We sell radio-controlled aircraft, helicopters and cars to hobby builders, who need a mini digital servo to move steering and control links.
It has to drop into mounts, horns and receivers that they already own.

1. Volume: 5,000 a year.
2. Torque on 7.4 V: 0.7 N·m at stall for one second, with the link in any hole of the horn; 0.2 N·m without a time limit.
3. Speed on 7.4 V, unloaded: 60 degrees in 0.08 s or less.
4. Travel: at least 180 degrees under command. It must not run on past its ends if the signal fails.
5. Free play at the output: no more than 0.6 degrees.
6. Mount: an opening of 36.3 x 15.5 mm. Each long side may be eased by 1 mm over a length of 10 mm, and one end notched for the lead. Four screws on 42.2 x 7.5 mm, in rubber bushes that need 3.8 mm holes.
7. Height: at most 24 mm below the mounting face, and 19 mm above it to the tip of the output.
8. Output: the 25-tooth servo spline, 5.96 mm over its teeth, with an M3 screw. Pack a horn with link holes from under 9 mm to over 14 mm radius, usable in four directions.
9. Mass: no more than 55 g with lead, horn and screw.
10. Supply: 6.0 to 8.4 V from the receiver, 3 A at most; 15.5 W at stall on 7.4 V.
11. Lead: at least 300 mm, with the three-pole plug of 2.54 mm pitch, supply in the middle. Command pulses run from 900 to 2,100 microseconds. A tug of 10 N must not reach the joints inside.
12. Surroundings: dry weather, engine vibration, traces of oil and fuel. Sealing against water is not asked.
13. Maker: a small precision machine shop that cuts its own gears. Its finest hob is module 0.3, and it cannot grind a bore under 3 mm.

---

## How much motor the link needs

60 degrees in 0.08 s is 13.1 rad/s. A DC motor's best output is a quarter of stall torque times free speed, so the spline needs 0.7 × 13.1 / 4 = 2.3 W. I assume 0.75 for four greased meshes, so the motor must give 3.1 W.

I put the link holes at 7.5 to 16.5 mm radius. The link then pulls 0.7 / 0.0165 = 42 N at the outer hole and 93 N at the inner one, which is the worst case for the output bearings.

## Four choices that set the layout

| Choice | Taken | Alternative | Why it loses |
|---|---|---|---|
| Motor | 17 mm coreless, standing out of both sides: 6.7 mN·m × 2,304 rad/s / 4 = 3.9 W | 13.4 mm, behind 0.8 mm walls | Even using the full depth, 3.9 × (13.4/17)² × 17.9/15.4 = 2.8 W |
| Reduction | Four meshes | Three, keeping the last at 2.75 | The first two need 7.5 each: 60 teeth × 0.3 = an 18 mm wheel in a 15 mm body |
| Second wheel | A bell hanging round its pin's support | A flat wheel above that support | The stack rises by 2.75 mm, and the tip stands at 19.45 mm |
| Case | Aluminium, about 18 g | Steel | About 53 g, so 89 g in all |

Nylon would be lighter still, but it conducts heat several hundred times worse, and the motor makes 1.7 W while holding.

The motor fills the space it has: its 17.04 mm bore leaves 0.37 mm to the nearest case-screw holes, and 0.2 mm at its chamfered mouth. It stands 1 mm out of each side, where the mount may be eased.

## Four meshes on three lines

The pairs are 8:40, 11:37, 11:37 and 12:33, together 155.6:1. The first three have module 0.3, the finest hob; the last has 0.4. Motor line and centre pin are 7.2 mm apart, centre pin and output 9.0 mm. The gears climb back and forth between the first two lines.

- Torque: 6.7 mN·m × 155.6 × 0.75 = 0.78 N·m.
- Speed: 22,000 rpm / 155.6 = 848 degrees/s, or 0.071 s for 60 degrees.

Tooth force grows from 6 N at the motor to 0.7 / 0.0066 = 106 N at the output, so the faces widen from 1.0 to 3.4 mm. At stall I estimate up to 335 MPa at the tooth roots and 1,490 MPa on the flanks, still to be tested. That calls for hardened steel.

A hob cannot run out against a larger wheel, so each compound gear is a wheel pressed on a separate pinion. The pinions' 2 mm bores cannot be ground; they are reamed soft, then lapped to a gauge after hardening and pressing.

The compound gears turn on two fixed 2.01 mm pins. The centre pin is pressed into the deck above the motor. The short pin shares the motor's axis, so a hood on the deck bridges the motor pinion and holds it. The hood is open on one side, where the first wheel reaches in.

## A spline held at both ends

Two 6 x 10 x 2.5 mm ball bearings stand 8.2 mm apart between centres, one in the top cap and one on a post rising from the deck. The arm's upper face is 9.35 mm above the upper bearing's centre. With the link in the inner hole, that bearing takes 93 × 17.55 / 8.2, plus 27 N from the teeth: about 227 N. Its static rating is about 218 N. In the next hole the figure is 170 N. The rating marks a lasting dent of a ten-thousandth of a ball's diameter. At a standstill or in slow swings, where quiet running doesn't matter, bearing makers allow about twice as much, 436 N. That covers even the 0.89 N·m on 8.4 V, which loads the bearing with 227 × 0.89 / 0.7 = 289 N.

A shim under the upper inner ring is picked to leave 0.05 mm of end float.

For a failed signal, a 2 mm steel pin in the gear's neck meets shoulders in the top cap at 118 degrees each side. The controller turns back at 110, which leaves 8 degrees for braking. The pin lands on about 1 mm of aluminium at 5.8 mm radius, with 121 N at stall, and can mark it.

## Angle and current

A 280-degree potentiometer under the deck reaches up through the post into a slot in the output gear. The slot is 0.01 mm tight on the shaft's flats, so sensor and gear have no play between them.

The motor takes 2.1 A at stall on 7.4 V, or 15.5 W, and 2.4 A on 8.4 V. A reversal at speed would draw more, so a shunt on the board lets the controller chop at 3 A. One second of stall warms 1.9 g of copper by 15.5 / (1.9 × 0.385) = 21 K. After that the limit drops to 0.7 A: 0.7² × 3.5 ohm = 1.7 W, and still 0.26 N·m.

Two motor wires, three sensor wires and the three-wire lead are soldered with the board outside the case. The sensor's wires are 30 mm long and fold into a loop above the board.

## Pieces

| Piece | Material | Process | What it asks of the shape |
|---|---|---|---|
| Top, middle and bottom case | Aluminium 6061-T6 | Milled, anodised | Inside corners for 1.5, 3 and 5 mm cutters; shaft seats in one set-up |
| Motor pinion | Brass C360 | Turned, broached, hobbed | D-shaped bore through its length |
| Three wheels | Stainless steel 420 | Turned, broached, hobbed, hardened; the third also ground | Toothed holes open at both ends |
| Three pinions | Stainless steel 420 | Turned, reamed, hobbed, hardened, ground, lapped | Nothing larger beside the teeth |
| Output gear | Stainless steel 420 | Turned, hobbed, spline slotted, teeth hardened, seats ground | Undercut below the spline |
| Two gear pins | Bearing steel 100Cr6 | Cut, hardened, centreless ground | One diameter |
| Control board | FR4, four layers | Etched and reflowed | Cut corners that pass the case screws |
| Board pad | Foam | Die cut | One thickness |
| Grommet | Rubber NBR | Compression moulded | Holes formed by one sliding blade |
| Horn | Acetal (POM) | Injection moulded | Draft on the hub |

Motor, potentiometer, bearings, shim, stop pin, screws and plug are bought.

## Building it from the deck outwards

1. Press the wheels on their pinions, the motor pinion on its shaft, the stop pin and lower bearing into the output gear, and the upper bearing into the top cap.
2. Slide the first gear under the hood, then press in both pins.
3. Fit the motor from below, with two M1.6 screws through the deck.
4. Lower the second gear, output gear and third gear, all greased, then the shim.
5. Lower the top cap. Lips 2.2 mm high guide it before it meets the pins.
6. Turn the case over; fit sensor, board, grommet and bottom cap, and tighten four M1.6 x 25 screws with locking patches.

For service, the board comes out with only the bottom cap off.

## Check against the brief

| Need | Verdict |
|---|---|
| 0.7 N·m for 1 s, any hole | Motor and gears: 0.78 N·m by calculation. At the innermost hole the upper bearing is about 4% over its static rating, but well under the 436 N allowed at a standstill; to be tested. The horn's hole there takes 93 / (1.4 × 2.4) = 28 MPa, and acetal yields at about 65 |
| 0.2 N·m without limit | 0.26 N·m by current; heat to be tested |
| 0.08 s for 60 degrees | 0.071 s at the motor's free speed, without run-up or gear friction; to be tested. Missed from a standstill: the winding's 1.9 g at about 6 mm radius make 6.8 × 10⁻⁸ kg·m², and run-up adds 6.8 × 10⁻⁸ × 2,304 / 0.0067 = 0.023 s, so 0.094 s. That needs a motor with about a third of this inertia at the same torque, since more torque at this speed would draw over 15.5 W, unless the buyer, still to be asked, counts the time in mid-swing |
| 180 degrees, safe ends | 220 degrees planned, which rests on firmware still to be written; whether stops and teeth survive a run into them at full speed is to be tested, once the peak force from the rotor's 0.18 J is worked out |
| Play of 0.6 degrees | About 0.49 estimated at nominal sizes; the tolerances have still to be added up, and the play to be tested |
| Mount | Met: 35.8 x 15 mm, 17 mm at the motor, 3.8 mm holes on 42.2 x 7.5 mm; the grommet's collar uses the lead notch |
| 24 mm below, 19 mm above | Met, 21.5 and 16.7 mm |
| Spline and horn | Met, 25 teeth over 5.96 mm with M3, holes at 7.5 to 16.5 mm in four arms |
| 55 g | About 54 g by adding up the pieces, which is also the mass specified; to be weighed |
| 3 A, 15.5 W | 2.1 A and 15.5 W at stall; the 3 A limit rests on firmware still to be written and tested |
| Lead | Length and plug met, 350 mm; 10 N tug and response to the pulses to be tested |
| Vibration, oil and fuel | To be tested |
| 5,000 a year | Capacity to be tested: 15,000 pinion bores are lapped by hand |

Other weak spots:

- On 8.4 V the stall torque rises to 0.89 N·m, and the bearing loads with it. The tooth stresses have yet to be worked out for that.
- There is no slip clutch, so a blow on the link goes straight into the teeth. This stays open until the buyer says whether the linkages have a servo saver; if not, one must be added.
- The motor windows and case joints are open to dust. If trials find it among the gears, they need a sealant, which isn't in the model yet.

design.py (build123d, millimetres) builds the pieces and their assembly, and ends with product, the parts list, where each made piece names the folder of its shop programs. Its other words: bodies: what moves as one, the first standing still; joins: how the copies of a body hold; joints: a tree, each at 0 in the pose drawn; stops: copies that meet at the end of a range; couples: gears, screws, belts and cables; cables: drawn only; order: each copy with the way it comes from, and how far; show: about six seconds of the product at work; beside: lies by the product; yearly: how many are made in a year; spec: the ratings, loads, sizes and flows of such a product; drives: what moves each axis; tools: tool points with their payload. Part 1 of 2:

FILE: design.py
"""Mini high-voltage digital servo: coreless motor, four steel spur meshes and a milled three-piece case."""
import functools
import math
from collections import namedtuple

from build123d import *


# Case. Its three pieces share one datum: the middle of the plane on which the screw heads stand.
CASE_L, CASE_W, CORNER_R = 35.8, 15.0, 1.5
END_X, SIDE_Y = CASE_L / 2, CASE_W / 2
BASE_Z = 0.2
LOW_SEAM = BASE_Z + 3.8
HIGH_SEAM = LOW_SEAM + 17.5
TOP_Z = HIGH_SEAM + 10.5
LIP_H, LIP_PLAY = 2.2, 0.03  # lips at the upper seam, which guide the top cap before it meets the gear pins
LEAD_IN, STEEP_LEAD = 0.3, 30  # lead-ins have 45 degrees, or 30 where little land is left round the hole
FLARE = LEAD_IN * math.tan(math.radians(STEEP_LEAD))
FINE_R, SMALL_R, DEEP_R = 0.8, 1.6, 2.6  # inside corners left by the 1.5, 3 and 5 mm cutters
SCREW_D, SCREW_PITCH, SCREW_CLEAR = 1.6, 0.35, 1.7  # M1.6
SCREW_HEAD_D, SCREW_HEAD_H = 3.2, 1.3
CASE_SCREW_L, SHORT_SCREW_L, SENSOR_SCREW_L = 25, 3, 4  # each with a locking patch on its thread
CASE_SCREWS = [(sx * 16.3, sy * 5.9) for sx in (-1, 1) for sy in (-1, 1)]

PRESSURE_ANGLE, BACKLASH = 20, 0.006  # backlash: taken off each gear's teeth; the first two wheels have more, for their unground holes and the motor's play in its bore
Gear = namedtuple("Gear", "module teeth shift tip_d backlash", defaults=[BACKLASH])
MOTOR_PINION, WHEEL_1 = Gear(0.3, 8, 0.5, 3.24), Gear(0.3, 40, -0.5, 12.3, 0.03)
PINION_2, WHEEL_3 = Gear(0.3, 11, 0.6, 4.2), Gear(0.3, 37, -0.6, 11.34)
PINION_1, WHEEL_2 = PINION_2, WHEEL_3._replace(backlash=0.03)
PINION_3, OUTPUT_WHEEL = Gear(0.4, 12, 0.5, 6.0), Gear(0.4, 33, -0.5, 13.55)
# Free play at the spline, from the teeth, the gears' bores and the bearings' slip fits: 0.49 degrees
GREASE = "lithium grease NLGI 2 with MoS2"  # 0.2 g in all, on every tooth, bore, pin and thrust face
MOTOR_X = -8.55
CENTRE_X = MOTOR_X + WHEEL_1.module * (WHEEL_1.teeth + MOTOR_PINION.teeth) / 2
OUTPUT_X = CENTRE_X + OUTPUT_WHEEL.module * (OUTPUT_WHEEL.teeth + PINION_3.teeth) / 2
TRAVEL, OVERTRAVEL = 220, 8  # the controller's range, and the braking way from each of its ends to the metal stop
STOP_ANGLE = TRAVEL / 2 + OVERTRAVEL

# Motor: 17 mm coreless, so that it stands 1 mm out of both side walls
MOTOR_D, CAN_L, END_CAP_H = 17.0, 14.6, 0.8
END_CAP_D = MOTOR_D - 0.2
MOTOR_Z = HIGH_SEAM - 2.5
MOTOR_FOOT_Z = MOTOR_Z - CAN_L - END_CAP_H
MOTOR_WELL_Z = MOTOR_FOOT_Z - 0.15  # the motor hangs from the deck, clear of the bottom cap
NOTCH_W, NOTCH_H, NOTCH_ANGLE = 1.1, 1.0, 9
CAN_WALL, CAN_FACE, MOTOR_BOSS_D, MOTOR_BOSS_H = 1.0, 1.8, 3.5, 0.6  # the wall carries the magnet's flux
MOTOR_SHAFT_D, MOTOR_SHAFT_L, MOTOR_FLAT_X, MOTOR_PRESS = 1.0, 3.2, 0.35, 0.01  # D-cut shaft end
MOTOR_BUSH_D, MOTOR_TAIL_L = MOTOR_SHAFT_D + 0.04, 0.5  # the shaft's tail stands out of the end cap, for the press's anvil
MAGNET_D, MAGNET_L, TUBE_D, TUBE_L = 11.8, 5.0, 3.2, 10.4
CUP_D, CUP_WALL, CUP_TOP, CUP_FOOT, COMMUTATOR_D = 14.2, 0.9, 2.3, 11.9, 2.4
MOTOR_SCREW_Y, MOTOR_SCREW_CLEAR = 4.6, 1.8
TERMINAL_X, TERMINAL_Y, TERMINAL_H = 3.0, 3.6, 1.7

# Middle case. Its grooves, like the top cap's chamfers, are cut before anodising and so are not bright
WINDOW_W = 9.1
MOTOR_BORE_D = MOTOR_D + 0.04
GROOVES, GROOVE_W, GROOVE_PITCH, GROOVE_DEPTH, GROOVE_GAP, GROOVE_CUTTER_D = 6, 1.0, 2.6, 0.25, 1.2, 8
GROOVE_ZS = [HIGH_SEAM - 1.8 - GROOVE_W - k * GROOVE_PITCH for k in range(GROOVES)]
GROOVE_STOP = WINDOW_W / 2 + GROOVE_GAP + math.sqrt(GROOVE_DEPTH * (GROOVE_CUTTER_D - GROOVE_DEPTH))
DECK_Z, DECK_L = 20.4, 31.0  # the gear deck and all on it
DECK_LIP_X = 12.5
SEAT_D, SEAT_Z = 3.0, DECK_Z + 0.3
HOOD_D, HOOD_BORE, HOOD_Z, HOOD_SLOT_H, HOOD_SLOT_X = 5.2, 3.6, 24.9, 2.2, MOTOR_X + 0.7
HOOD_ROOF_Z = SEAT_Z + HOOD_SLOT_H
POST_FOOT_D, POST_BORE, POST_Z, POST_SLOT_X = 7.0, 3.2, 24.6, OUTPUT_X - 2.7  # the first wheel runs in the slot
BAY_X0, BAY_X1, BAY_Y, BAY_CUT, LEDGE_W = 0.9, 16.7, 6.3, 2.7, 0.8  # electronics bay
POT_Z = 17.0

# Top cap
TAB_SPAN, TAB_T = 48.5, 2.35
TAB_HOLE_D, TAB_SLOT_W, TAB_HOLE_X, TAB_HOLE_Y = 3.8, 2.6, 21.1, 3.75  # mini servo mounting, for rubber bushes
SHOULDER_R, CAP_CORNER_R, CAP_CHAMFER, BLEND_R = 3.0, 1.0, 0.9, 0.3
BOSS_D, BOSS_Z, BOSS_CHAMFER, BOSS_HOLE_D = 11.6, TOP_Z + 1.7, 0.5, 6.2
ROOM_L, ROOM_W, ROOM_R, ROOF_Z = 32.6, 13.4, 5.5, 30.4  # gear room
OUTPUT_ROOM_D, THIRD_ROOM_D = 13.8, 11.7  # round the output wheel and the third wheel
PIN_BOSS_D, PIN_BOSS_Z, PIN_HOLE_Z, STOP_Z, STOP_Y = 4.0, 29.65, 31.5, 27.35, 4.2
CAP_THREAD_L, CAP_DRILL_L = 5.6, 6.8

# Bottom cap
RELIEF_X, RELIEF_Y, RELIEF_Z, BASE_CHAMFER = 14.5, 4.1, SCREW_HEAD_H, 0.25
TRAY_Z, TRAY_X, TRAY_Y = BASE_Z + 1.0, 13.6, 5.5
BRIDGE_X0, BRIDGE_X1, BRIDGE_Z, BRIDGE_PLAY = 4.4, 10.0, LOW_SEAM + 0.8, 0.1

# Gear pins, hardened and ground: 0.01 tight in deck and hood, 0.01 free in the gears and the top cap. All their holes are reamed
PIN_SEAT_D, PIN_END = 2.0, 0.2
PIN_D, PIN_BORE = PIN_SEAT_D + 0.01, PIN_SEAT_D + 0.02
PIN_TOP_Z, PIN_SET = PIN_HOLE_Z - 0.15, 0.05  # each is pressed down onto an anvil; the centre pin's stands this far up its hole
PIN_STEP_D, PIN_STEP_H = 1.8, 0.2  # the hood's hole ends in a step, which keeps the short pin off the motor pinion
CENTRE_PIN_Z, SHORT_PIN_Z = MOTOR_Z + PIN_SET, HOOD_ROOF_Z + PIN_STEP_H
# Stop pin, ISO 8734; at its longest it passes the walls by 0.1
STOP_PIN_D, STOP_PIN_L, STOP_PIN_Z, STOP_PIN_REACH, STOP_HOLE_D = 2, 8, 28.5, 6.5, 1.98
STOP_SEAT_X, KNOCK_OUT_D = STOP_PIN_REACH - STOP_PIN_L, 1.2

# Two MR106 bearings. Each outer ring is pressed in on the bench; the inner rings slip on, so that no press acts through the balls
BEARING_BORE, BEARING_D, BEARING_W = 6, 10, 2.5
JOURNAL_D, BEARING_SEAT_D = BEARING_BORE - 0.005, BEARING_D - 0.01
LOWER_BEARING_Z, UPPER_BEARING_Z = 22.2, ROOF_Z
LOWER_SEAT_Z, UPPER_SEAT_Z = LOWER_BEARING_Z + BEARING_W, UPPER_BEARING_Z + BEARING_W
RELIEF_D, RING_RELIEF = 8.4, 0.25  # each shoulder bears on one ring only
SHIM_BORE, SHIM_D, SHIM_T, END_FLOAT = 6.05, 8, 0.2, 0.05  # the shim is the upper inner ring's shoulder, and is picked to leave this float

# Compound gears: each wheel has a toothed hole and is pressed on its pinion's turned-down teeth
# The grinder takes no bore under 3 mm, so these are reamed soft and, once the wheel is on, lapped by hand instead of honed
Pinion = namedtuple("Pinion", "gear z length bore seat_d seat_from seat_to hub_d")
HUB_H, GEAR_FLOAT, SEAT_PRESS, SEAT_FLANK_PLAY, SEAT_ROOT_PLAY = 0.15, 0.05, 0.02, 0.02, 0.1
THIN_BORE = PIN_BORE + 0.01  # the wheel's press closes a thin pinion by about so much
WHEEL_1_W, WHEEL_2_W, WHEEL_3_W = 1.0, 1.2, 2.1
BELL_Z, BELL_H, BELL_D, BELL_BORE, BELL_ROOF = 22.2, 4.5, 7.2, 5.8, 1.6
FIRST = Pinion(PINION_1, SEAT_Z + GEAR_FLOAT, 2.9, THIN_BORE, 3.6, HUB_H, HUB_H + WHEEL_1_W, 2.85)
SECOND = Pinion(PINION_2, HOOD_Z + GEAR_FLOAT, 4.65, THIN_BORE, 3.6, HUB_H, HUB_H + BELL_ROOF, 2.85)
THIRD = Pinion(PINION_3, FIRST.z + FIRST.length + GEAR_FLOAT, 5.9, PIN_BORE, 5.1, 3.65, 4.85, 4.1)
# The third wheel is hard right through: its press fit is a ground recess, and the toothed hole above this takes shorter stubs with play
WHEEL_3_BORE, WHEEL_3_BORE_L, STUB_D, STUB_PLAY = THIRD.seat_d - 0.025, 1.35, 4.8, 0.1
MOTOR_PINION_L = 2.1

# Output gear, in heights above the datum
SPLINE_TEETH, SPLINE_D, SPLINE_ROOT_D, SPLINE_LAND = 25, 5.96, 5.3, 0.1  # 25T servo spline
SPLINE_Z, TIP_Z, TIP_CHAMFER = BOSS_Z, 38.2, 0.5
HORN_SCREW_D, HORN_SCREW_PITCH, HORN_SCREW_L, HORN_THREAD_L, HORN_DRILL_L, MOUTH_D = 3, 0.5, 6, 5.8, 7.0, 3.8  # M3
HUB_D, OUTPUT_WHEEL_Z, OUTPUT_WHEEL_W = 11.6, THIRD.z, 3.4
NECK_D, NECK_Z = 6.4, UPPER_BEARING_Z - END_FLOAT - SHIM_T
UNDERCUT_D, UNDERCUT_W = 5.1, 0.9  # run-out of the spline's slotting tool
POT_FLATS = 1.6
SLOT_W, SLOT_L, SLOT_Z = POT_FLATS - 0.01, 4.0, 27.0  # grips the sensor's flats without play, and slides on them at 15 to 25 N

# Potentiometer, board and pad
POT_W, POT_H, POT_PILOT_D, POT_PILOT_H, POT_SHAFT_D = 9.6, 4.2, 4.5, 1.5, 3.0
POT_LUG_X, POT_LUG_T, POT_PIN_X, POT_PIN_PITCH, POT_PIN_Z = 6.6, 1.5, -5.3, 1.8, 13.2
POT_END_PLAY = 0.15  # each way, and so more than the output's float
SENSOR_WIRE_D, LOOP_X, LOOP_Y, LOOP_R, LOOP_PITCH = 0.6, 11.0, 1.35, 2.5, 0.65  # the sensor's wires lie in a loop above the board
BOARD_Z, BOARD_T, BOARD_PLAY = 7.8, 0.8, 0.2
BOARD_X = (BAY_X0 + BAY_X1) / 2
LEAD_PADS = [(10.9, k * 2.0) for k in (-1, 0, 1)]
MOTOR_PADS = [(3.4, k * 4.2) for k in (-1, 1)]
POT_PADS = [(OUTPUT_X + POT_PIN_X, k * POT_PIN_PITCH) for k in (-1, 0, 1)]
POWER_HOLE_D, POT_HOLE_D = 0.8, 0.6
PAD_L, PAD_W, PAD_T, PAD_R = 5.2, 3.6, 4.0, 1.0  # drawn free; bridge and board squeeze it by a quarter, and by two fifths under the shunt
SHUNT_H = 0.6
PAD_X, PAD_Z = (BRIDGE_X0 + BRIDGE_X1) / 2, (BRIDGE_Z + BOARD_Z - SHUNT_H - PAD_T) / 2

WIRE_D, LEAD_Z = 1.4, 3.4
GROMMET_NECK, GROMMET_COLLAR, GROMMET_R = (5.8, 3.0), (6.6, 3.7), 0.8
COLLAR_L, TAIL_L = 1.4, 3.7
FLANGE_L, GROMMET_GAP = 0.9, 0.9 * GROMMET_NECK[1]  # the seam squeezes the neck by a tenth onto the wires
WIRE_HOLE_D, WIRE_WEB, COLLAR_R = WIRE_D - 0.2, 0.7, 0.3  # three joined holes grip the ribbon from end to end
PLUG_L, PLUG_W, PLUG_T, PLUG_PITCH, PLUG_KEY = 14.0, 7.9, 2.7, 2.54, 0.6  # three-pole servo plug
PLUG_AT, PLUG_TILT = (12.0, 16.5, 19.5), 36

HORN_R, HORN_TIP_R, HORN_ROOT_W, HORN_FILLET, HORN_T, HORN_H = 18.5, 2.0, 10.4, 1.5, 2.4, 6.5
HORN_HOLES, HORN_HOLE_D = [7.5 + 3 * k for k in range(4)], 1.4
HORN_HUB_D, HORN_SOCKET_L, HORN_WEB, HORN_GRIP, HORN_BORE = 8.8, 3.7, 1.2, 0.03, 3.2  # the socket is tight on the spline
HORN_RING_D, HORN_RING_H, HORN_WELL_D, HORN_MOAT_D, HORN_MOAT_H = 7.3, 0.5, 5.9, 8.9, 0.4
HORN_SCREW_HEAD_D, HORN_SCREW_HEAD_H, DRAFT = 5.6, 2.4, 1.0
HORN_AT, HORN_SCREW_AT = (-3.5, 23.5), (-3.5, 12.0)


def level(z):
    return Plane.XY.offset(z)


def polar(radius, degrees):
    return radius * math.cos(math.radians(degrees)), radius * math.sin(math.radians(degrees))


def post(x, y, diameter, z0, z1, mode=Mode.ADD):
    """An upright round boss, or hole, in the piece being built."""
    add(Solid.make_cylinder(diameter / 2, z1 - z0, Plane((x, y, z0))), mode=mode)


def hole(x, y, diameter, z0, z1):
    post(x, y, diameter, z0, z1, Mode.SUBTRACT)


def steep_mouth(x, diameter, z, way):
    """The lead-in of a hole about (x, 0) that runs up (way 1) or down (-1) from z in the piece being built."""
    add(Solid.make_cone(diameter / 2 + FLARE, diameter / 2, LEAD_IN, Plane((x, 0, z), z_dir=(0, 0, way))), mode=Mode.SUBTRACT)


def raised(sketch, z0, z1, mode=Mode.ADD):
    """A plan outline extruded between two heights in the piece being built."""
    extrude(sketch.moved(Location((0, 0, z0))), amount=z1 - z0, dir=(0, 0, 1), mode=mode)


def turned(outline, mode=Mode.ADD):
    """An outline of (diameter, z) points revolved about z in the piece being built."""
    with BuildSketch(Plane.XZ) as section:
        with BuildLine():
            Polyline([(d / 2, z) for d, z in outline], close=True)
        make_face()
    revolve(section.sketch, Axis.Z, mode=mode)


def circles_at(part, z, diameter):
    return [e for e in part.edges().filter_by(GeomType.CIRCLE).filter_by_position(Axis.Z, z - 0.001, z + 0.001) if abs(2 * e.radius - diameter) < 0.001]


def root_d(gear):
    return gear.module * (gear.teeth - 2.5 + 2 * gear.shift)


@functools.cache
def teeth_plan(gear, root_play=0.0):
    """Involute teeth, the first on +x."""
    angle, pitch = math.radians(PRESSURE_ANGLE), 360 / gear.teeth
    base, root, tip = gear.module * gear.teeth / 2 * math.cos(angle), (root_d(gear) + root_play) / 2, gear.tip_d / 2
    start = max(base, root)

    def half(radius):
        roll = math.acos(base / radius)
        width = math.pi / 2 + 2 * gear.shift * math.tan(angle) - gear.backlash / gear.module
        return math.degrees(width / gear.teeth + math.tan(angle) - angle - math.tan(roll) + roll)

    flank = [(r, half(r)) for r in (start + (tip - start) * (k / 5) ** 2 for k in range(6))]
    foot, land = flank[0][1], flank[-1][1]
    tooth = [Edge.make_spline([Vector(polar(r, side * a)) for r, a in flank], parameters=list(range(len(flank)))) for side in (-1, 1)]
    tooth += [Edge.make_three_point_arc(*[polar(tip, a) for a in (-land, 0, land)]),
              Edge.make_three_point_arc(*[polar(root, a) for a in (foot, pitch / 2, pitch - foot)])]
    if start > root:
        tooth += [Edge.make_line(polar(start, a), polar(root, a)) for a in (-foot, foot)]
    return Face(Wire([edge.rotate(Axis.Z, k * pitch) for k in range(gear.teeth) for edge in tooth]))


def toothed_hole(pinion):
    tip_d, flank_play = (STUB_D + STUB_PLAY, STUB_PLAY) if pinion is THIRD else (pinion.seat_d - SEAT_PRESS, SEAT_FLANK_PLAY)
    return teeth_plan(pinion.gear._replace(tip_d=tip_d, backlash=BACKLASH - flank_play), SEAT_ROOT_PLAY)


def d_cut_plan(diameter):
    with BuildSketch() as plan:
        Circle(diameter / 2)
        with Locations((MOTOR_FLAT_X, 0)):
            Rectangle(diameter, diameter, align=(Align.MIN, Align.CENTER), mode=Mode.SUBTRACT)
    return plan.sketch


def spline_points(play=0.0):
    pitch, land = 360 / SPLINE_TEETH, math.degrees(SPLINE_LAND / SPLINE_D)
    tooth = [(SPLINE_D, -land), (SPLINE_D, land), (SPLINE_ROOT_D, pitch / 2 - land), (SPLINE_ROOT_D, pitch / 2 + land)]
    return [polar((d + play) / 2, k * pitch + a) for k in range(SPLINE_TEETH) for d, a in tooth]


def spline_plan(play=0.0):
    with BuildSketch() as plan:
        Polygon(*spline_points(play), align=None)
    return plan.sketch


def rounded_plan(length, width, radius, x=0.0):
    with BuildSketch() as plan:
        with Locations((x, 0)):
            RectangleRounded(length, width, radius)
    return plan.sketch


def case_plan():
    return rounded_plan(CASE_L, CASE_W, CORNER_R)


def tab_plan():
    with BuildSketch() as plan:
        RectangleRounded(TAB_SPAN, CASE_W, CORNER_R)
        with GridLocations(2 * TAB_HOLE_X, 2 * TAB_HOLE_Y, 2, 2):
            Circle(TAB_HOLE_D / 2, mode=Mode.SUBTRACT)
        with GridLocations(TAB_SPAN, 2 * TAB_HOLE_Y, 2, 2):
            Rectangle(TAB_SPAN - 2 * TAB_HOLE_X, TAB_SLOT_W, mode=Mode.SUBTRACT)
    return plan.sketch


def room_plan(inset=0.0):
    return rounded_plan(ROOM_L - 2 * inset, ROOM_W - 2 * inset, ROOM_R - inset)


def gear_room_plan():
    with BuildSketch() as plan:
        add(room_plan())
        with Locations((OUTPUT_X, 0)):
            Circle(OUTPUT_ROOM_D / 2)
    return plan.sketch


def upper_room_plan():
    """The gear room between the two shoulders on which the stop pin lands."""
    lean, wall = math.radians(STOP_ANGLE), ROOM_W / 2
    face_x = lambda y: OUTPUT_X + (y * math.cos(lean) - STOP_PIN_D / 2) / math.sin(lean)
    side = [(CENTRE_X, STOP_Y), (face_x(STOP_Y), STOP_Y), (face_x(SIDE_Y), SIDE_Y), (-END_X, SIDE_Y)]
    with BuildSketch() as plan:
        add(gear_room_plan())
        Polygon(*side, *[(x, -y) for x, y in side[::-1]], align=None, mode=Mode.SUBTRACT)
        fillet(plan.vertices().filter_by_position(Axis.X, face_x(wall) - 0.01, face_x(wall) + 0.01), FINE_R)
        with Locations(((MOTOR_X + CENTRE_X) / 2, 0)):
            SlotCenterToCenter(CENTRE_X - MOTOR_X, THIRD_ROOM_D)
    return plan.sketch


def deck_plan():
    with BuildSketch() as plan:
        SlotOverall(DECK_L, ROOM_W)
    return plan.sketch


def deck_lips_plan():
    with BuildSketch() as plan:
        add(room_plan(LIP_PLAY))
        add(deck_plan(), mode=Mode.SUBTRACT)
        Rectangle(2 * DECK_LIP_X, CASE_W, mode=Mode.SUBTRACT)
    return plan.sketch


def bay_plan(inset=0.0, radius=SMALL_R, x=BOARD_X):
    """The electronics bay about x; its cut corners pass the case screws."""
    end, side = (BAY_X1 - BAY_X0) / 2 - inset, BAY_Y - inset
    half = [(x + end, side - BAY_CUT), (x + end - BAY_CUT, side), (x - end, side)]
    with BuildSketch() as plan:
        Polygon(*half, *[(u, -v) for u, v in half[::-1]], align=None)
        fillet(plan.vertices(), radius)
    return plan.sketch


def sensor_bay_plan():
    return rounded_plan(BAY_X1 - BAY_X0 - 0.4, 2 * (BAY_Y - LEDGE_W), DEEP_R + 0.6, BOARD_X)


@functools.cache
def groove_plan():
    """What the disc cutter sweeps: round both ends, running out beside each window."""
    with BuildSketch() as plan:
        Rectangle(CASE_L + 2, CASE_W + 2)
        RectangleRounded(CASE_L - 2 * GROOVE_DEPTH, CASE_W - 2 * GROOVE_DEPTH, CORNER_R - GROOVE_DEPTH, mode=Mode.SUBTRACT)
        with Locations((MOTOR_X, 0)):
            Rectangle(2 * GROOVE_STOP, 2 * CASE_W, mode=Mode.SUBTRACT)
            with GridLocations(2 * GROOVE_STOP, CASE_W - 2 * GROOVE_DEPTH + GROOVE_CUTTER_D, 2, 2):
                Circle(GROOVE_CUTTER_D / 2)
    return plan.sketch


def window_plan():
    with BuildSketch() as plan:
        with Locations((MOTOR_X, 0)):
            Circle(MOTOR_BORE_D / 2)
            Rectangle(WINDOW_W, 2 * CASE_W)
    return plan.sketch


def notch_plan():
    """The gap in the end wall that holds the grommet's neck."""
    with BuildSketch() as plan:
        with Locations((END_X, 0)):
            Rectangle(2 * (END_X - BAY_X1) + 2 * SMALL_R, GROMMET_NECK[0])
    return plan.sketch


def motor_tray_plan():
    return rounded_plan(TRAY_X + BRIDGE_X0, 2 * TRAY_Y, DEEP_R, (BRIDGE_X0 - TRAY_X) / 2)


def lead_tray_plan():
    return rounded_plan(BAY_X1 - BRIDGE_X1, GROMMET_COLLAR[0] + 0.4, FINE_R, (BAY_X1 + BRIDGE_X1) / 2)


def bridge_plan():
    with BuildSketch() as plan:
        with Locations((PAD_X, 0)):
            Rectangle(BRIDGE_X1 - BRIDGE_X0, 2 * (BAY_Y - BRIDGE_PLAY))
    return plan.sketch


def reliefs_plan():
    with BuildSketch() as plan:
        with GridLocations(2 * RELIEF_X + 8, 2 * RELIEF_Y + 8, 2, 2):
            RectangleRounded(8, 8, SMALL_R + 0.2)
    return plan.sketch


def slot_plan():
    with BuildSketch() as plan:
        SlotOverall(SLOT_L, SLOT_W)
    return plan.sketch


def make_top_cap():
    tab_z, seat_z = HIGH_SEAM + TAB_T, UPPER_SEAT_Z
    with BuildPart() as cap:
        with BuildSketch(level(tab_z)):
            Rectangle(CASE_L, CASE_W)
        extrude(amount=TOP_Z - tab_z)
        fillet(cap.edges().filter_by(Axis.Y).group_by(Axis.Z)[-1].sort_by(Axis.X)[0], SHOULDER_R)
        fillet(cap.edges().filter_by(Axis.Z).group_by(Axis.X)[-1], CAP_CORNER_R)
        chamfer(cap.edges().filter_by(Axis.X).group_by(Axis.Z)[-1], CAP_CHAMFER)
        with BuildSketch(level(HIGH_SEAM)):
            Rectangle(TAB_SPAN + 2, CASE_W + 2)
        extrude(amount=TAB_T)
        fillet(cap.faces().filter_by(Axis.Z).sort_by(Axis.Z)[1].inner_wires()[0].edges(), BLEND_R)
        raised(tab_plan(), HIGH_SEAM, BOSS_Z, Mode.INTERSECT)
        post(OUTPUT_X, 0, BOSS_D, TOP_Z, BOSS_Z)
        fillet(circles_at(cap, TOP_Z, BOSS_D), BLEND_R)
        chamfer(circles_at(cap, BOSS_Z, BOSS_D), BOSS_CHAMFER)
        # Gear room, stop shoulders, pin bosses and bearing seat
        raised(room_plan(), HIGH_SEAM, STOP_Z, Mode.SUBTRACT)
        chamfer(cap.faces().sort_by(Axis.Z)[0].inner_wires()[0].edges(), LEAD_IN)
        hole(OUTPUT_X, 0, OUTPUT_ROOM_D, HIGH_SEAM, STOP_Z)
        raised(upper_room_plan(), STOP_Z, ROOF_Z, Mode.SUBTRACT)
        for x in (MOTOR_X, CENTRE_X):
            post(x, 0, PIN_BOSS_D, PIN_BOSS_Z, ROOF_Z)
            hole(x, 0, PIN_BORE, PIN_BOSS_Z, PIN_HOLE_Z)
            steep_mouth(x, PIN_BORE, PIN_BOSS_Z, 1)
        hole(OUTPUT_X, 0, BEARING_SEAT_D, ROOF_Z, seat_z)
        chamfer(circles_at(cap, ROOF_Z, BEARING_SEAT_D), LEAD_IN)
        hole(OUTPUT_X, 0, RELIEF_D, seat_z, seat_z + RING_RELIEF)
        hole(OUTPUT_X, 0, BOSS_HOLE_D, seat_z, BOSS_Z)
        for x, y in CASE_SCREWS:
            hole(x, y, SCREW_D, HIGH_SEAM, HIGH_SEAM + CAP_THREAD_L)
            hole(x, y, SCREW_D - SCREW_PITCH, HIGH_SEAM, HIGH_SEAM + CAP_DRILL_L)
        chamfer(circles_at(cap, HIGH_SEAM, SCREW_D), LEAD_IN)
    return cap.part


def make_middle_case():
    with BuildPart() as case:
        raised(case_plan(), LOW_SEAM, HIGH_SEAM)
        # Electronics bay with the board's ledge
        raised(bay_plan(), LOW_SEAM, BOARD_Z + BOARD_T, Mode.SUBTRACT)
        chamfer(case.faces().sort_by(Axis.Z)[0].inner_wires()[0].edges(), LEAD_IN)
        raised(sensor_bay_plan(), LOW_SEAM, POT_Z, Mode.SUBTRACT)
        raised(notch_plan(), LOW_SEAM, LEAD_Z + GROMMET_GAP / 2, Mode.SUBTRACT)
        for z in GROOVE_ZS:
            raised(groove_plan(), z, z + GROOVE_W, Mode.SUBTRACT)
        raised(window_plan(), LOW_SEAM, MOTOR_Z, Mode.SUBTRACT)
        steep_mouth(MOTOR_X, MOTOR_BORE_D, LOW_SEAM, 1)
        # Deck with its lips, bearing post, pin seat and the hood over the motor pinion
        raised(deck_plan(), DECK_Z, HIGH_SEAM, Mode.SUBTRACT)
        raised(deck_lips_plan(), HIGH_SEAM, HIGH_SEAM + LIP_H)
        post(OUTPUT_X, 0, POST_FOOT_D, DECK_Z, LOWER_BEARING_Z)
        post(OUTPUT_X, 0, JOURNAL_D, LOWER_BEARING_Z, POST_Z)
        chamfer(circles_at(case, POST_Z, JOURNAL_D), LEAD_IN)
        with Locations((POST_SLOT_X, 0, SEAT_Z)):
            Box(POST_FOOT_D / 2, POST_FOOT_D, LOWER_BEARING_Z - SEAT_Z, align=(Align.MAX, Align.CENTER, Align.MIN), mode=Mode.SUBTRACT)
        hole(OUTPUT_X, 0, POST_BORE, POT_Z, POST_Z)
        hole(OUTPUT_X, 0, POT_PILOT_D, POT_Z, POT_Z + POT_PILOT_H + 0.2)
        chamfer(circles_at(case, POT_Z, POT_PILOT_D), LEAD_IN)
        hole(OUTPUT_X + POT_LUG_X, 0, SCREW_D, POT_Z, DECK_Z)
        post(CENTRE_X, 0, SEAT_D, DECK_Z, SEAT_Z)
        post(MOTOR_X, 0, HOOD_D, DECK_Z, HOOD_Z)
        hole(MOTOR_X, 0, HOOD_BORE, MOTOR_Z, HOOD_ROOF_Z)
        steep_mouth(MOTOR_X, HOOD_BORE, MOTOR_Z, 1)
        with Locations((HOOD_SLOT_X, 0, SEAT_Z)):
            Box(HOOD_D / 2, HOOD_D, HOOD_SLOT_H, align=(Align.MIN, Align.CENTER, Align.MIN), mode=Mode.SUBTRACT)
        hole(MOTOR_X, 0, PIN_STEP_D, HOOD_ROOF_Z, HOOD_Z)
        for x, z0, z1 in ((CENTRE_X, MOTOR_Z, SEAT_Z), (MOTOR_X, SHORT_PIN_Z, HOOD_Z)):
            hole(x, 0, PIN_SEAT_D, z0, z1)
            steep_mouth(x, PIN_SEAT_D, z1, -1)
        for y in (-MOTOR_SCREW_Y, MOTOR_SCREW_Y):
            hole(MOTOR_X, y, MOTOR_SCREW_CLEAR, MOTOR_Z, DECK_Z)
        for x, y in CASE_SCREWS:
            hole(x, y, SCREW_CLEAR, LOW_SEAM, HIGH_SEAM)
    return case.part


def make_bottom_cap():
    with BuildPart() as cap:
        raised(case_plan(), BASE_Z, LOW_SEAM)
        chamfer(cap.edges().group_by(Axis.Z)[0], BASE_CHAMFER)
        raised(reliefs_plan(), BASE_Z, RELIEF_Z, Mode.SUBTRACT)
        raised(window_plan(), MOTOR_WELL_Z, LOW_SEAM, Mode.SUBTRACT)
        raised(notch_plan(), LEAD_Z - GROMMET_GAP / 2, LOW_SEAM, Mode.SUBTRACT)
        # Trays for the wires, and between them a bridge that enters the electronics bay and carries the pad
        for tray in (motor_tray_plan(), lead_tray_plan()):
            raised(tray, TRAY_Z, LOW_SEAM, Mode.SUBTRACT)
        raised(bridge_plan(), LOW_SEAM, BRIDGE_Z)
        for x, y in CASE_SCREWS:
            hole(x, y, SCREW_CLEAR, RELIEF_Z, LOW_SEAM)
    return cap.part


def make_motor_pinion():
    """Its teeth are chamfered at the end that slides into the first wheel."""
    tip, length = MOTOR_PINION.tip_d, MOTOR_PINION_L
    with BuildPart() as pinion:
        raised(teeth_plan(MOTOR_PINION), 0, length)
        turned([(tip - 2 * LEAD_IN, length), (tip + 2 * LEAD_IN, length), (tip + 2 * LEAD_IN, length - 2 * LEAD_IN)], Mode.SUBTRACT)
        raised(d_cut_plan(MOTOR_SHAFT_D - MOTOR_PRESS), 0, length, Mode.SUBTRACT)
    return pinion.part


def pinion_blank(pinion):
    """(diameter, z) from the seat's end on: a plain thrust face, the lead-in, the wheel's seat and the working teeth."""
    tip, seat, hub, length = pinion.gear.tip_d, pinion.seat_d, pinion.hub_d, pinion.length
    if pinion is THIRD:
        return [(hub, length), (STUB_D, length - LEAD_IN), (STUB_D, WHEEL_3_BORE_L + pinion.seat_from), (seat, pinion.seat_to),
                (seat, pinion.seat_from), (tip, pinion.seat_from), (tip, 0)]
    return [(hub, 0), (seat, LEAD_IN), (seat, pinion.seat_to), (tip, pinion.seat_to), (tip, length - HUB_H), (hub, length - HUB_H), (hub, length)]


def compound_pinion(pinion):
    blank = pinion_blank(pinion)
    with BuildPart() as body:
        turned([(pinion.bore, blank[0][1]), *blank, (pinion.bore, blank[-1][1])])
        raised(teeth_plan(pinion.gear._replace(tip_d=pinion.gear.tip_d + 0.01)), 0, pinion.length, Mode.INTERSECT)
    return body.part


def make_centre_pin():
    return make_pin(PIN_D, PIN_TOP_Z - CENTRE_PIN_Z)


def make_short_pin():
    return make_pin(PIN_D, PIN_TOP_Z - SHORT_PIN_Z)


def make_pinion_1():
    return compound_pinion(FIRST)


def make_pinion_2():
    return compound_pinion(SECOND)


def make_pinion_3():
    return compound_pinion(THIRD)


def make_wheel_1():
    with BuildPart() as wheel:
        raised(teeth_plan(WHEEL_1), 0, WHEEL_1_W)
        raised(toothed_hole(FIRST), 0, WHEEL_1_W, Mode.SUBTRACT)
    return wheel.part


def make_wheel_2():
    """A bell: its teeth lie low, and its roof carries the pinion above the deck's hood."""
    with BuildPart() as wheel:
        raised(teeth_plan(WHEEL_2), 0, WHEEL_2_W)
        post(0, 0, BELL_D, WHEEL_2_W, BELL_H)
        chamfer(circles_at(wheel, BELL_H, BELL_D), LEAD_IN)
        hole(0, 0, BELL_BORE, 0, BELL_H - BELL_ROOF)
        raised(toothed_hole(SECOND), 0, BELL_H, Mode.SUBTRACT)
    return wheel.part


def make_wheel_3():
    with BuildPart() as wheel:
        raised(teeth_plan(WHEEL_3), 0, WHEEL_3_W)
        hole(0, 0, WHEEL_3_BORE, 0, WHEEL_3_BORE_L)
        chamfer(circles_at(wheel, 0, WHEEL_3_BORE), LEAD_IN)
        raised(toothed_hole(THIRD), 0, WHEEL_3_W, Mode.SUBTRACT)
    return wheel.part


def make_output_gear():
    wheel_top, seat_z, journal_z = OUTPUT_WHEEL_Z + OUTPUT_WHEEL_W, LOWER_SEAT_Z, SPLINE_Z - UNDERCUT_W
    journal, cone = JOURNAL_D, (MOUTH_D - HORN_SCREW_D) / 2
    with BuildPart() as gear:
        raised(spline_plan(), SPLINE_Z, TIP_Z)
        turned([(SPLINE_D - 2 * TIP_CHAMFER, TIP_Z), (SPLINE_D + 2, TIP_Z), (SPLINE_D + 2, TIP_Z - TIP_CHAMFER - 1)], Mode.SUBTRACT)
        turned([(0, LOWER_BEARING_Z), (HUB_D, LOWER_BEARING_Z), (HUB_D, wheel_top), (NECK_D, wheel_top), (NECK_D, NECK_Z), (journal, NECK_Z),
                (journal, journal_z - LEAD_IN), (journal - 2 * LEAD_IN, journal_z), (UNDERCUT_D, journal_z), (UNDERCUT_D, SPLINE_Z), (0, SPLINE_Z)])
        raised(teeth_plan(OUTPUT_WHEEL), OUTPUT_WHEEL_Z, wheel_top)
        hole(0, 0, HORN_SCREW_D, TIP_Z - HORN_THREAD_L, TIP_Z)
        hole(0, 0, HORN_SCREW_D - HORN_SCREW_PITCH, TIP_Z - HORN_DRILL_L, TIP_Z)
        chamfer(circles_at(gear, TIP_Z, HORN_SCREW_D), cone)
        # Bearing seat, sensor slot, and the stop pin's seat with a knock-out hole behind it
        hole(0, 0, BEARING_SEAT_D, LOWER_BEARING_Z, seat_z)
        chamfer(circles_at(gear, LOWER_BEARING_Z, BEARING_SEAT_D), LEAD_IN)
        hole(0, 0, RELIEF_D, seat_z, seat_z + RING_RELIEF)
        raised(slot_plan(), seat_z, SLOT_Z, Mode.SUBTRACT)
        chamfer(gear.faces().filter_by(Axis.Z).sort_by_distance((0, 0, seat_z + RING_RELIEF))[0].inner_wires()[0].edges(), LEAD_IN)
        for diameter, x in ((STOP_HOLE_D, STOP_SEAT_X), (KNOCK_OUT_D, -NECK_D / 2)):
            with BuildSketch(Plane.YZ.offset(x)):
                with Locations((0, STOP_PIN_Z)):
                    Circle(diameter / 2)
            extrude(amount=NECK_D, mode=Mode.SUBTRACT)
    return gear.part


def grommet_section(x, size):
    with BuildSketch(Plane.YZ.offset(x)) as section:
        RectangleRounded(*size, GROMMET_R)
    return section.sketch


def grommet_body():
    """About the outer face of the end wall: flange, neck, collar and tail."""
    wall = END_X - BAY_X1
    with BuildPart() as body:
        extrude(grommet_section(-wall, GROMMET_NECK), amount=wall + COLLAR_L + TAIL_L)
        extrude(grommet_section(0, GROMMET_COLLAR), amount=COLLAR_L)
        fillet(body.faces().filter_by(Axis.X).sort_by(Axis.X)[-2].outer_wire().edges(), COLLAR_R)
        extrude(grommet_section(-wall, GROMMET_COLLAR), amount=-FLANGE_L)
    return body.part


def grommet_passage(reach=10):
    with BuildPart() as passage:
        with BuildSketch(Plane.YZ):
            Rectangle(2 * WIRE_D, WIRE_WEB)
            with GridLocations(WIRE_D, 0, 3, 1):
                Circle(WIRE_HOLE_D / 2)
        extrude(amount=reach, both=True)
    return passage.part


def make_grommet():
    with BuildPart() as grommet:
        add(grommet_body())
        add(grommet_passage(), mode=Mode.SUBTRACT)
    return grommet.part


def make_horn():
    under, lean = HORN_H - HORN_T, math.tan(math.radians(DRAFT))
    floor = HORN_SOCKET_L + HORN_WEB
    with BuildPart() as horn:
        with BuildSketch(level(under)) as arms:
            with PolarLocations(0, 4):
                Polygon((0, -HORN_ROOT_W / 2), (HORN_R, -HORN_TIP_R + 0.1), (HORN_R, HORN_TIP_R - 0.1), (0, HORN_ROOT_W / 2), align=None)
            fillet(arms.vertices(), HORN_FILLET)
            for radius in HORN_HOLES:
                with PolarLocations(radius, 4):
                    Circle(HORN_HOLE_D / 2, mode=Mode.SUBTRACT)
        extrude(amount=HORN_T)
        turned([(0, 0), (HORN_HUB_D - 2 * lean * under, 0), (HORN_HUB_D, under), (0, under)])
        hole(0, 0, HORN_MOAT_D, HORN_H - HORN_MOAT_H, HORN_H)
        post(0, 0, HORN_RING_D, HORN_H - HORN_MOAT_H, HORN_H + HORN_RING_H)
        hole(0, 0, HORN_WELL_D, floor, HORN_H + HORN_RING_H)
        hole(0, 0, HORN_BORE, 0, floor)
        raised(spline_plan(-HORN_GRIP), 0, HORN_SOCKET_L, Mode.SUBTRACT)  # 25T servo spline
        mouth = SPLINE_D + LEAD_IN
        turned([(0, 0), (mouth, 0), (0, mouth / 2)], Mode.SUBTRACT)
    return horn.part


def make_control_board():
    with BuildPart() as board:
        raised(bay_plan(BOARD_PLAY, x=0), 0, BOARD_T)
        for x, y in LEAD_PADS + MOTOR_PADS:
            hole(x - BOARD_X, y, POWER_HOLE_D, 0, BOARD_T)
        for x, y in POT_PADS:
            hole(x - BOARD_X, y, POT_HOLE_D, 0, BOARD_T)
    return board.part


def make_board_pad():
    with BuildPart() as pad:
        raised(rounded_plan(PAD_L, PAD_W, PAD_R), 0, PAD_T)
    return pad.part


# Bought parts. The motor's pieces share the middle of its front face as their origin
def staking_notches(z0, z1):
    """Four notches through the wall, round at their upper ends."""
    for k in range(4):
        outward = Vector(polar(1, NOTCH_ANGLE + 90 * k))
        with BuildSketch(Plane(outward * (MOTOR_D / 2 - CAN_WALL - 0.05) + Vector(0, 0, z0), x_dir=(0, 0, 1), z_dir=outward)) as notch:
            SlotOverall(2 * (z1 - z0), NOTCH_W)
        extrude(notch.sketch, amount=2 * CAN_WALL, mode=Mode.SUBTRACT)


def make_motor_can():
    bush, bore = MOTOR_BUSH_D, MOTOR_D - 2 * CAN_WALL
    with BuildPart() as can:
        turned([(bush, MOTOR_BOSS_H), (MOTOR_BOSS_D, MOTOR_BOSS_H), (MOTOR_BOSS_D, 0), (MOTOR_D, 0), (MOTOR_D, -CAN_L), (bore, -CAN_L),
                (bore, -CAN_FACE), (TUBE_D, -CAN_FACE), (TUBE_D, -TUBE_L), (bush, -TUBE_L)])
        fillet(circles_at(can, 0, MOTOR_D), 0.15)
        for y in (-MOTOR_SCREW_Y, MOTOR_SCREW_Y):
            hole(0, y, SCREW_D, -CAN_FACE, 0)
        staking_notches(-CAN_L, NOTCH_H - CAN_L)
    return can.part


def make_motor_magnet():
    with BuildPart() as magnet:
        post(0, 0, MAGNET_D, -TUBE_L, MAGNET_L - TUBE_L)
        hole(0, 0, TUBE_D, -TUBE_L, 0)
    return magnet.part


def make_motor_end_cap():
    bore, foot, rim = MOTOR_D - 2 * CAN_WALL, -CAN_L - END_CAP_H, -CAN_L + 2 * NOTCH_H
    with BuildPart() as cap:
        turned([(0, foot), (END_CAP_D, foot), (END_CAP_D, -CAN_L), (bore, -CAN_L), (bore, rim), (bore - 2, rim), (bore - 2, -CAN_L), (0, -CAN_L)])
        hole(0, 0, MOTOR_BUSH_D, foot, -CAN_L)
        staking_notches(foot, NOTCH_H - CAN_L)
        with Locations((0, 0, rim - 0.6)):
            with GridLocations(0, COMMUTATOR_D + 0.24, 1, 2):
                Box(bore - 1, 0.2, 0.8)  # brushes
        with Locations((TERMINAL_X, 0, foot)):
            with GridLocations(0, 2 * TERMINAL_Y, 1, 2):
                Box(0.3, 1.4, TERMINAL_H, align=(Align.CENTER, Align.CENTER, Align.MAX))  # solder tags
    return cap.part


def make_motor_shaft():
    with BuildPart() as shaft:
        post(0, 0, MOTOR_SHAFT_D, -CAN_L - END_CAP_H - MOTOR_TAIL_L, MOTOR_SHAFT_L - MOTOR_PINION_L)
        raised(d_cut_plan(MOTOR_SHAFT_D), MOTOR_SHAFT_L - MOTOR_PINION_L, MOTOR_SHAFT_L)
    return shaft.part


def make_motor_winding():
    inner, disc, foot = CUP_D - 2 * CUP_WALL, -TUBE_L - 0.1, 0.05 - CAN_L
    with BuildPart() as cup:
        turned([(CUP_D, -CUP_TOP), (inner, -CUP_TOP), (inner, disc), (MOTOR_SHAFT_D, disc), (MOTOR_SHAFT_D, foot),
                (COMMUTATOR_D, foot), (COMMUTATOR_D, -CUP_FOOT), (CUP_D, -CUP_FOOT)])
    return cup.part


def make_sensor_body():
    with BuildPart() as body:
        raised(rounded_plan(POT_W, POT_W, 1.5), -POT_H, 0)
        raised(rounded_plan(POT_LUG_X + 1.8, 3.6, 1.5, (POT_LUG_X + 1.8) / 2), -POT_LUG_T, 0)
        post(0, 0, POT_PILOT_D - 0.04, 0, POT_PILOT_H)
        hole(POT_LUG_X, 0, SCREW_CLEAR, -POT_LUG_T, 0)
        hole(0, 0, POT_SHAFT_D + 0.06, -1, POT_PILOT_H)
        hole(0, 0, POT_W - 1.6, 1 - POT_H, -1)
        for k in (-1, 0, 1):
            with Locations((POT_PIN_X - 0.15, k * POT_PIN_PITCH, POT_PIN_Z - POT_Z)):
                Box(0.3, 0.8, 2, align=(Align.MIN, Align.CENTER, Align.MIN))
                with Locations((0, 0, 1.7)):
                    Box(1, 0.8, 0.3, align=(Align.MIN, Align.CENTER, Align.MIN))
    return body.part


def make_sensor_shaft():
    top, flats = SLOT_Z - 0.2 - POT_Z, POST_Z - POT_Z
    with BuildPart() as shaft:
        post(0, 0, POT_W - 2, 1 + POT_END_PLAY - POT_H, -1 - POT_END_PLAY)  # wiper carrier
        post(0, 0, POT_SHAFT_D, -1 - POT_END_PLAY, top)
        with Locations((0, 0, flats)):
            with GridLocations(0, POT_FLATS + POT_SHAFT_D, 1, 2):
                Box(POT_SHAFT_D, POT_SHAFT_D, top, align=(Align.CENTER, Align.CENTER, Align.MIN), mode=Mode.SUBTRACT)
        chamfer(shaft.edges().filter_by(GeomType.LINE).group_by(Axis.Z)[-1], PIN_END)
    return shaft.part


def bearing_ring(outer):
    """The outer ring is drawn with the balls' cage, which runs in the inner ring's race"""
    ring, w = (BEARING_D - BEARING_BORE) / 4, BEARING_W
    race, land, rim = BEARING_BORE + ring * 0.7, BEARING_BORE + ring * 1.1, BEARING_D - ring * 1.1
    with BuildPart() as body:
        if outer:
            turned([(BEARING_D, 0), (BEARING_D, w), (rim, w), (rim, 0.85 * w), (land + 0.1, 0.85 * w), (land + 0.1, 0.65 * w), (race + 0.04, w / 2),
                    (land + 0.1, 0.35 * w), (land + 0.1, 0.15 * w), (rim, 0.15 * w), (rim, 0)])
        else:
            turned([(BEARING_BORE, 0), (land, 0), (land, 0.35 * w), (race, w / 2), (land, 0.65 * w), (land, w), (BEARING_BORE, w)])
        seat = BEARING_D if outer else BEARING_BORE
        fillet(circles_at(body, 0, seat) + circles_at(body, w, seat), 0.1)
    return body.part


def make_shim():
    with BuildPart() as shim:
        post(0, 0, SHIM_D, 0, SHIM_T)
        hole(0, 0, SHIM_BORE, 0, SHIM_T)
    return shim.part


def make_pin(diameter, length):
    with BuildPart() as pin:
        post(0, 0, diameter, 0, length)
        chamfer(pin.edges().filter_by(GeomType.CIRCLE), PIN_END)
    return pin.part


def make_screw(diameter, length, head_d, head_h):
    with BuildPart() as screw:
        post(0, 0, head_d, 0, head_h)
        fillet(circles_at(screw, head_h, head_d), 0.7 * head_h)
        post(0, 0, diameter, -length, 0)
        chamfer(circles_at(screw, -length, diameter), 0.12 * diameter)
        with BuildSketch(level(head_h)):
            Rectangle(diameter, diameter / 5)
            Rectangle(diameter / 5, diameter)
        extrude(amount=-head_h / 2, mode=Mode.SUBTRACT)
    return screw.part

def make_plug_housing():
    """Along x from the wire end; the two bevels key it in the receiver."""
    with BuildPart() as plug:
        Box(PLUG_L, PLUG_W, PLUG_T, align=(Align.MIN, Align.CENTER, Align.CENTER))
        chamfer(plug.edges().filter_by(Axis.X).group_by(Axis.Z)[0], PLUG_KEY)
        for y in (-PLUG_PITCH, 0, PLUG_PITCH):
            with Locations((0, y, 0)):
                Box(PLUG_L - 1, 1.7, 1.7, align=(Align.MIN, Align.CENTER, Align.CENTER), mode=Mode.SUBTRACT)
                Box(PLUG_L, 1, 1, align=(Align.MIN, Align.CENTER, Align.CENTER), mode=Mode.SUBTRACT)
            with Locations((PLUG_L - 5, y, PLUG_T / 2)):
                Box(3, 1.4, PLUG_T, mode=Mode.SUBTRACT)
    return plug.part


def make_plug_contact():
    with BuildPart() as contact:
        with Locations((2, 0, 0)):
            Box(PLUG_L - 3, 1.7, 1.7, align=(Align.MIN, Align.CENTER, Align.CENTER))
        with Locations((PLUG_L - 7, 0, 0)):
            Box(6, 0.64, 0.64, align=(Align.MIN, Align.CENTER, Align.CENTER), mode=Mode.SUBTRACT)  # takes a 0.64 square pin
    return contact.part


def meshed(angle, gear, mate, toward):
    """The angle at which a mate, lying in the direction toward, meshes with a gear that stands at angle."""
    return (toward + 180 + 180 / mate.teeth - (angle - toward) * gear.teeth / mate.teeth) % 360


GEAR_3_ANGLE = meshed(0, OUTPUT_WHEEL, PINION_3, 180)
GEAR_2_ANGLE = meshed(GEAR_3_ANGLE, WHEEL_3, PINION_2, 180)
GEAR_1_ANGLE = meshed(GEAR_2_ANGLE, WHEEL_2, PINION_1, 0)
ROTOR_ANGLE = meshed(GEAR_1_ANGLE, WHEEL_1, MOTOR_PINION, 180)
MOTOR_PLACE = Location((MOTOR_X, 0, MOTOR_Z))
PLUG_PLACE = Location(PLUG_AT, (0, PLUG_TILT, 0))

if __name__ == "__main__":
    case_screw = make_screw(SCREW_D, CASE_SCREW_L, SCREW_HEAD_D, SCREW_HEAD_H)
    short_screw = make_screw(SCREW_D, SHORT_SCREW_L, SCREW_HEAD_D, SCREW_HEAD_H)
    sensor_screw = make_screw(SCREW_D, SENSOR_SCREW_L, SCREW_HEAD_D, SCREW_HEAD_H)
    horn_screw = make_screw(HORN_SCREW_D, HORN_SCREW_L, HORN_SCREW_HEAD_D, HORN_SCREW_HEAD_H)
    contact = make_plug_contact()
    assembly = Compound(children=[
        Location() * make_middle_case(),  # Middle case-1
        Location() * make_top_cap(),  # Top cap-1
        Location() * make_bottom_cap(),  # Bottom cap-1
        *[Location((x, y, RELIEF_Z), (180, 0, 0)) * case_screw for x, y in CASE_SCREWS],  # Case screw
        MOTOR_PLACE * make_motor_can(),  # Motor can-1
        MOTOR_PLACE * make_motor_magnet(),  # Motor magnet-1
        MOTOR_PLACE * make_motor_end_cap(),  # Motor end cap-1
        Location((MOTOR_X, 0, MOTOR_Z), ROTOR_ANGLE) * make_motor_shaft(),  # Motor shaft-1
        MOTOR_PLACE * make_motor_winding(),  # Motor winding-1
        *[Location((MOTOR_X, y, DECK_Z)) * short_screw for y in (-MOTOR_SCREW_Y, MOTOR_SCREW_Y)],  # Short screw
        Location((MOTOR_X, 0, MOTOR_Z + MOTOR_SHAFT_L - MOTOR_PINION_L), ROTOR_ANGLE) * make_motor_pinion(),  # Motor pinion-1
        Location((CENTRE_X, 0, CENTRE_PIN_Z)) * make_centre_pin(),  # Centre pin-1
        Location((MOTOR_X, 0, SHORT_PIN_Z)) * make_short_pin(),  # Short pin-1
        Location((CENTRE_X, 0, FIRST.z), GEAR_1_ANGLE) * make_pinion_1(),  # First pinion-1
        Location((CENTRE_X, 0, FIRST.z + FIRST.seat_from), GEAR_1_ANGLE) * make_wheel_1(),  # First wheel-1
        Location((MOTOR_X, 0, SECOND.z), GEAR_2_ANGLE) * make_pinion_2(),  # Second pinion-1
        Location((MOTOR_X, 0, BELL_Z), GEAR_2_ANGLE) * make_wheel_2(),  # Second wheel-1
        Location((CENTRE_X, 0, THIRD.z), GEAR_3_ANGLE) * make_pinion_3(),  # Third pinion-1
        Location((CENTRE_X, 0, THIRD.z + THIRD.seat_from), GEAR_3_ANGLE) * make_wheel_3(),  # Third wheel-1
        Location((OUTPUT_X, 0, 0)) * make_output_gear(),  # Output gear-1
        Location((OUTPUT_X + STOP_SEAT_X, 0, STOP_PIN_Z), (0, 90, 0)) * make_pin(STOP_PIN_D, STOP_PIN_L),  # Stop pin-1
        Location((OUTPUT_X, 0, NECK_Z)) * make_shim(),  # Shim-1
        Location((OUTPUT_X, 0, UPPER_BEARING_Z)) * bearing_ring(True),  # Upper bearing outer ring-1
        Location((OUTPUT_X, 0, UPPER_BEARING_Z)) * bearing_ring(False),  # Upper bearing inner ring-1
        Location((OUTPUT_X, 0, LOWER_BEARING_Z)) * bearing_ring(True),  # Lower bearing outer ring-1
        Location((OUTPUT_X, 0, LOWER_BEARING_Z)) * bearing_ring(False),  # Lower bearing inner ring-1
        Location((OUTPUT_X, 0, POT_Z)) * make_sensor_body(),  # Potentiometer body-1
        Location((OUTPUT_X, 0, POT_Z)) * make_sensor_shaft(),  # Potentiometer shaft-1
        Location((OUTPUT_X + POT_LUG_X, 0, POT_Z - POT_LUG_T), (180, 0, 0)) * sensor_screw,  # Sensor screw-1
        Location((BOARD_X, 0, BOARD_Z)) * make_control_board(),  # Control board-1
        Location((PAD_X, 0, PAD_Z)) * make_board_pad(),  # Board pad-1
        Location((END_X, 0, LEAD_Z)) * make_grommet(),  # Grommet-1
        PLUG_PLACE * make_plug_housing(),  # Plug housing-1
        *[PLUG_PLACE * Location((0, k * PLUG_PITCH, 0)) * contact for k in (-1, 0, 1)],  # Plug contact
        Location((*HORN_AT, HORN_H + HORN_RING_H), (180, 0, 45)) * make_horn(),  # Horn-1
        Location((*HORN_SCREW_AT, HORN_SCREW_HEAD_H), (180, 0, 0)) * horn_screw,  # Horn screw-1
    ])

# The 350 mm lead's middle wire from the grommet on: place, heading, and the way from the brown wire to the orange one.
HANK = [
    ((BAY_X1 - FLANGE_L, 0, LEAD_Z), (1, 0, 0), (0, 1, 0)),
    ((END_X + COLLAR_L + TAIL_L, 0, LEAD_Z), (1, 0, 0), (0, 1, 0)),
    ((25.7, 4.5, 4.3), (0.05, 1, 0.3), (0.5, 0, -1)),
    ((23.7, 14, 7.4), (-0.35, 1, 0.3), (0.3, 0.3, -1)),
    ((17.5, 28, 10), (-0.4, 1, 0), (-1, -0.4, -0.6)),
    ((10, 46, 7.7), (-0.4, 1, -0.1), (-1, -0.4, 0)),
    ((8.3, 50.5, 12), (0, 0, 1), (-1, -0.4, 0)),
    ((10, 46, 16.3), (0.4, -1, -0.1), (-1, -0.4, 0)),
    ((16.5, 30, 14.8), (0.4, -1, 0.1), (-1, -0.4, 0)),
    ((20.3, 16.5, 20.2), (0.45, -1, 0), (-1, -0.2, 0)),
    ((22.8, 9.8, 14), (0, 0, -1), (-1, 0, 0)),
    ((19.5, 13.5, 6.2), (-0.6, 1, -0.3), (-1, -0.3, 0)),
    ((13.3, 26.5, 9), (-0.4, 1, 0.1), (-1, -0.4, 0)),
    ((6, 44, 7.7), (-0.4, 1, -0.1), (-1, -0.4, 0)),
    ((4.3, 48.5, 12), (0, 0, 1), (-1, -0.4, 0)),
    ((6, 44, 16.3), (0.4, -1, -0.1), (-1, -0.4, 0)),
    ((12.3, 28.5, 14.8), (0.3, -1, 0), (-1, -0.4, 0)),
    ((11, 23, 14.5), (-0.8, -0.6, -0.5), (-0.6, 1, -0.3)),
    ((8.3, 22.8, 9), (0.1, 0.2, -1), (-0.4, 1, 0)),
    ((16, 26, 4.8), (1, 0.5, 0), (-0.4, 1, 0)),
    ((22, 30, 12), (0, 0.1, 1), (-0.4, 1, 0)),
    ((14.5, 29, 19.3), (-1, -0.3, 0), (-0.4, 1, 0)),
    ((7, 27.8, 12), (0, 0.2, -1), (-0.4, 1, 0)),
    ((13, 32, 5), (1, 0.6, 0), (-0.4, 1, 0)),
    ((19.3, 36.3, 12), (0, 0.1, 1), (-0.4, 1, 0)),
    ((11.8, 35, 19), (-1, -0.3, 0), (-0.4, 1, 0)),
    ((4.3, 32.5, 12), (0, -0.4, -1), (-0.6, 1, -0.3)),
    ((4, 24.5, 6), (0, -1, 0), (-1, 0, 0)),
    ((3.5, 17.5, 12), (-0.2, -0.4, 1), (-0.6, -1, -0.4)),
    ((6.5, 16.5, 20), (0.8, 0, 0.6), (0, -1, 0)),
]


def lead_wire(k, finish):
    way = [(Vector(*LEAD_PADS[k + 1], BOARD_Z), (0, 0, -1))]
    way += [(Vector(at) + Vector(across).normalized() * (k * WIRE_D), heading) for at, heading, across in HANK]
    into_plug = (math.cos(math.radians(PLUG_TILT)), 0, -math.sin(math.radians(PLUG_TILT)))
    way += [((PLUG_PLACE * Location((x, -k * PLUG_PITCH, 0))).position, into_plug) for x in (0, 2)]
    return {"d": WIRE_D, "finish": finish, "through": [["case", list(at), list(heading)] for at, heading in way]}


def motor_wire(k, finish):
    (x, y), z = MOTOR_PADS[k], MOTOR_FOOT_Z - TERMINAL_H + 0.5
    way = [((MOTOR_X + TERMINAL_X + 0.15, math.copysign(TERMINAL_Y, y), z), (1, 0, 0)), ((x - 3.2, y, z), (1, 0, 0)), ((x, y, z + 3.2), (0, 0, 1)), ((x, y, BOARD_Z), (0, 0, 1))]
    return {"d": 0.9, "finish": finish, "through": [["case", list(at), list(heading)] for at, heading in way]}


def sensor_wire(k, finish):
    """30 mm long, so that it is soldered with the board outside the case; it folds into a loop as the board goes in."""
    (x, y), radius, bend, top = POT_PADS[k], LOOP_R + (k - 1) * LOOP_PITCH, 3 * SENSOR_WIRE_D, BOARD_Z + BOARD_T
    out_z, back_z = POT_PIN_Z - bend, top + bend
    way = [((x, y, POT_PIN_Z), (0, 0, -1)), ((x + bend, y, out_z), (1, 0, 0)), ((LOOP_X, LOOP_Y + radius, out_z), (1, 0, 0)),
           ((LOOP_X + radius, LOOP_Y, (out_z + back_z) / 2), (0, -1, -0.2)), ((LOOP_X, LOOP_Y - radius, back_z), (-1, 0, 0)),
           ((x + bend, -y, back_z), (-1, 0, 0)), ((x, -y, top), (0, 0, -1))]
    return {"d": SENSOR_WIRE_D, "finish": finish, "through": [["case", list(at), list(heading)] for at, heading in way]}


def hinge(name, x, z, **more):
    return {"name": name, "type": "hinge", "on": "case", "moves": name, "at": [x, 0, z], "axis": [0, 0, 1], **more}


def put(*copies, side=1, travel=20, **more):
    return {"put": list(copies), "from": [0, 0, side], "travel": travel, **more}


ALUMINIUM, STAINLESS, PIN_STEEL = "aluminium 6061-T6", "stainless steel 420", "bearing steel 100Cr6"
MOTOR = "coreless DC motor 17 x 15.4, NdFeB magnet N35SH, D-cut shaft with a tail, 7.4 V, 22000 rpm, 6.7 mNm and 2.1 A at stall"
SENSOR = "servo potentiometer 5k linear, 280 degrees"
PLUG = "servo plug, 3 poles at 2.54, 3 A, crimped to its lead"
BEARING = "ball bearing MR106 6x10x2.5"
MOTOR_PIECES = ["Motor can-1", "Motor magnet-1", "Motor end cap-1", "Motor shaft-1", "Motor winding-1"]

product = {
    "name": "Mini high-voltage digital servo, coreless, 25T",
    "yearly": 5000,
    "pieces": {
        "Top cap": {"folder": "top_cap", "material": ALUMINIUM, "finish": "#1b1b1f anodised aluminium"},
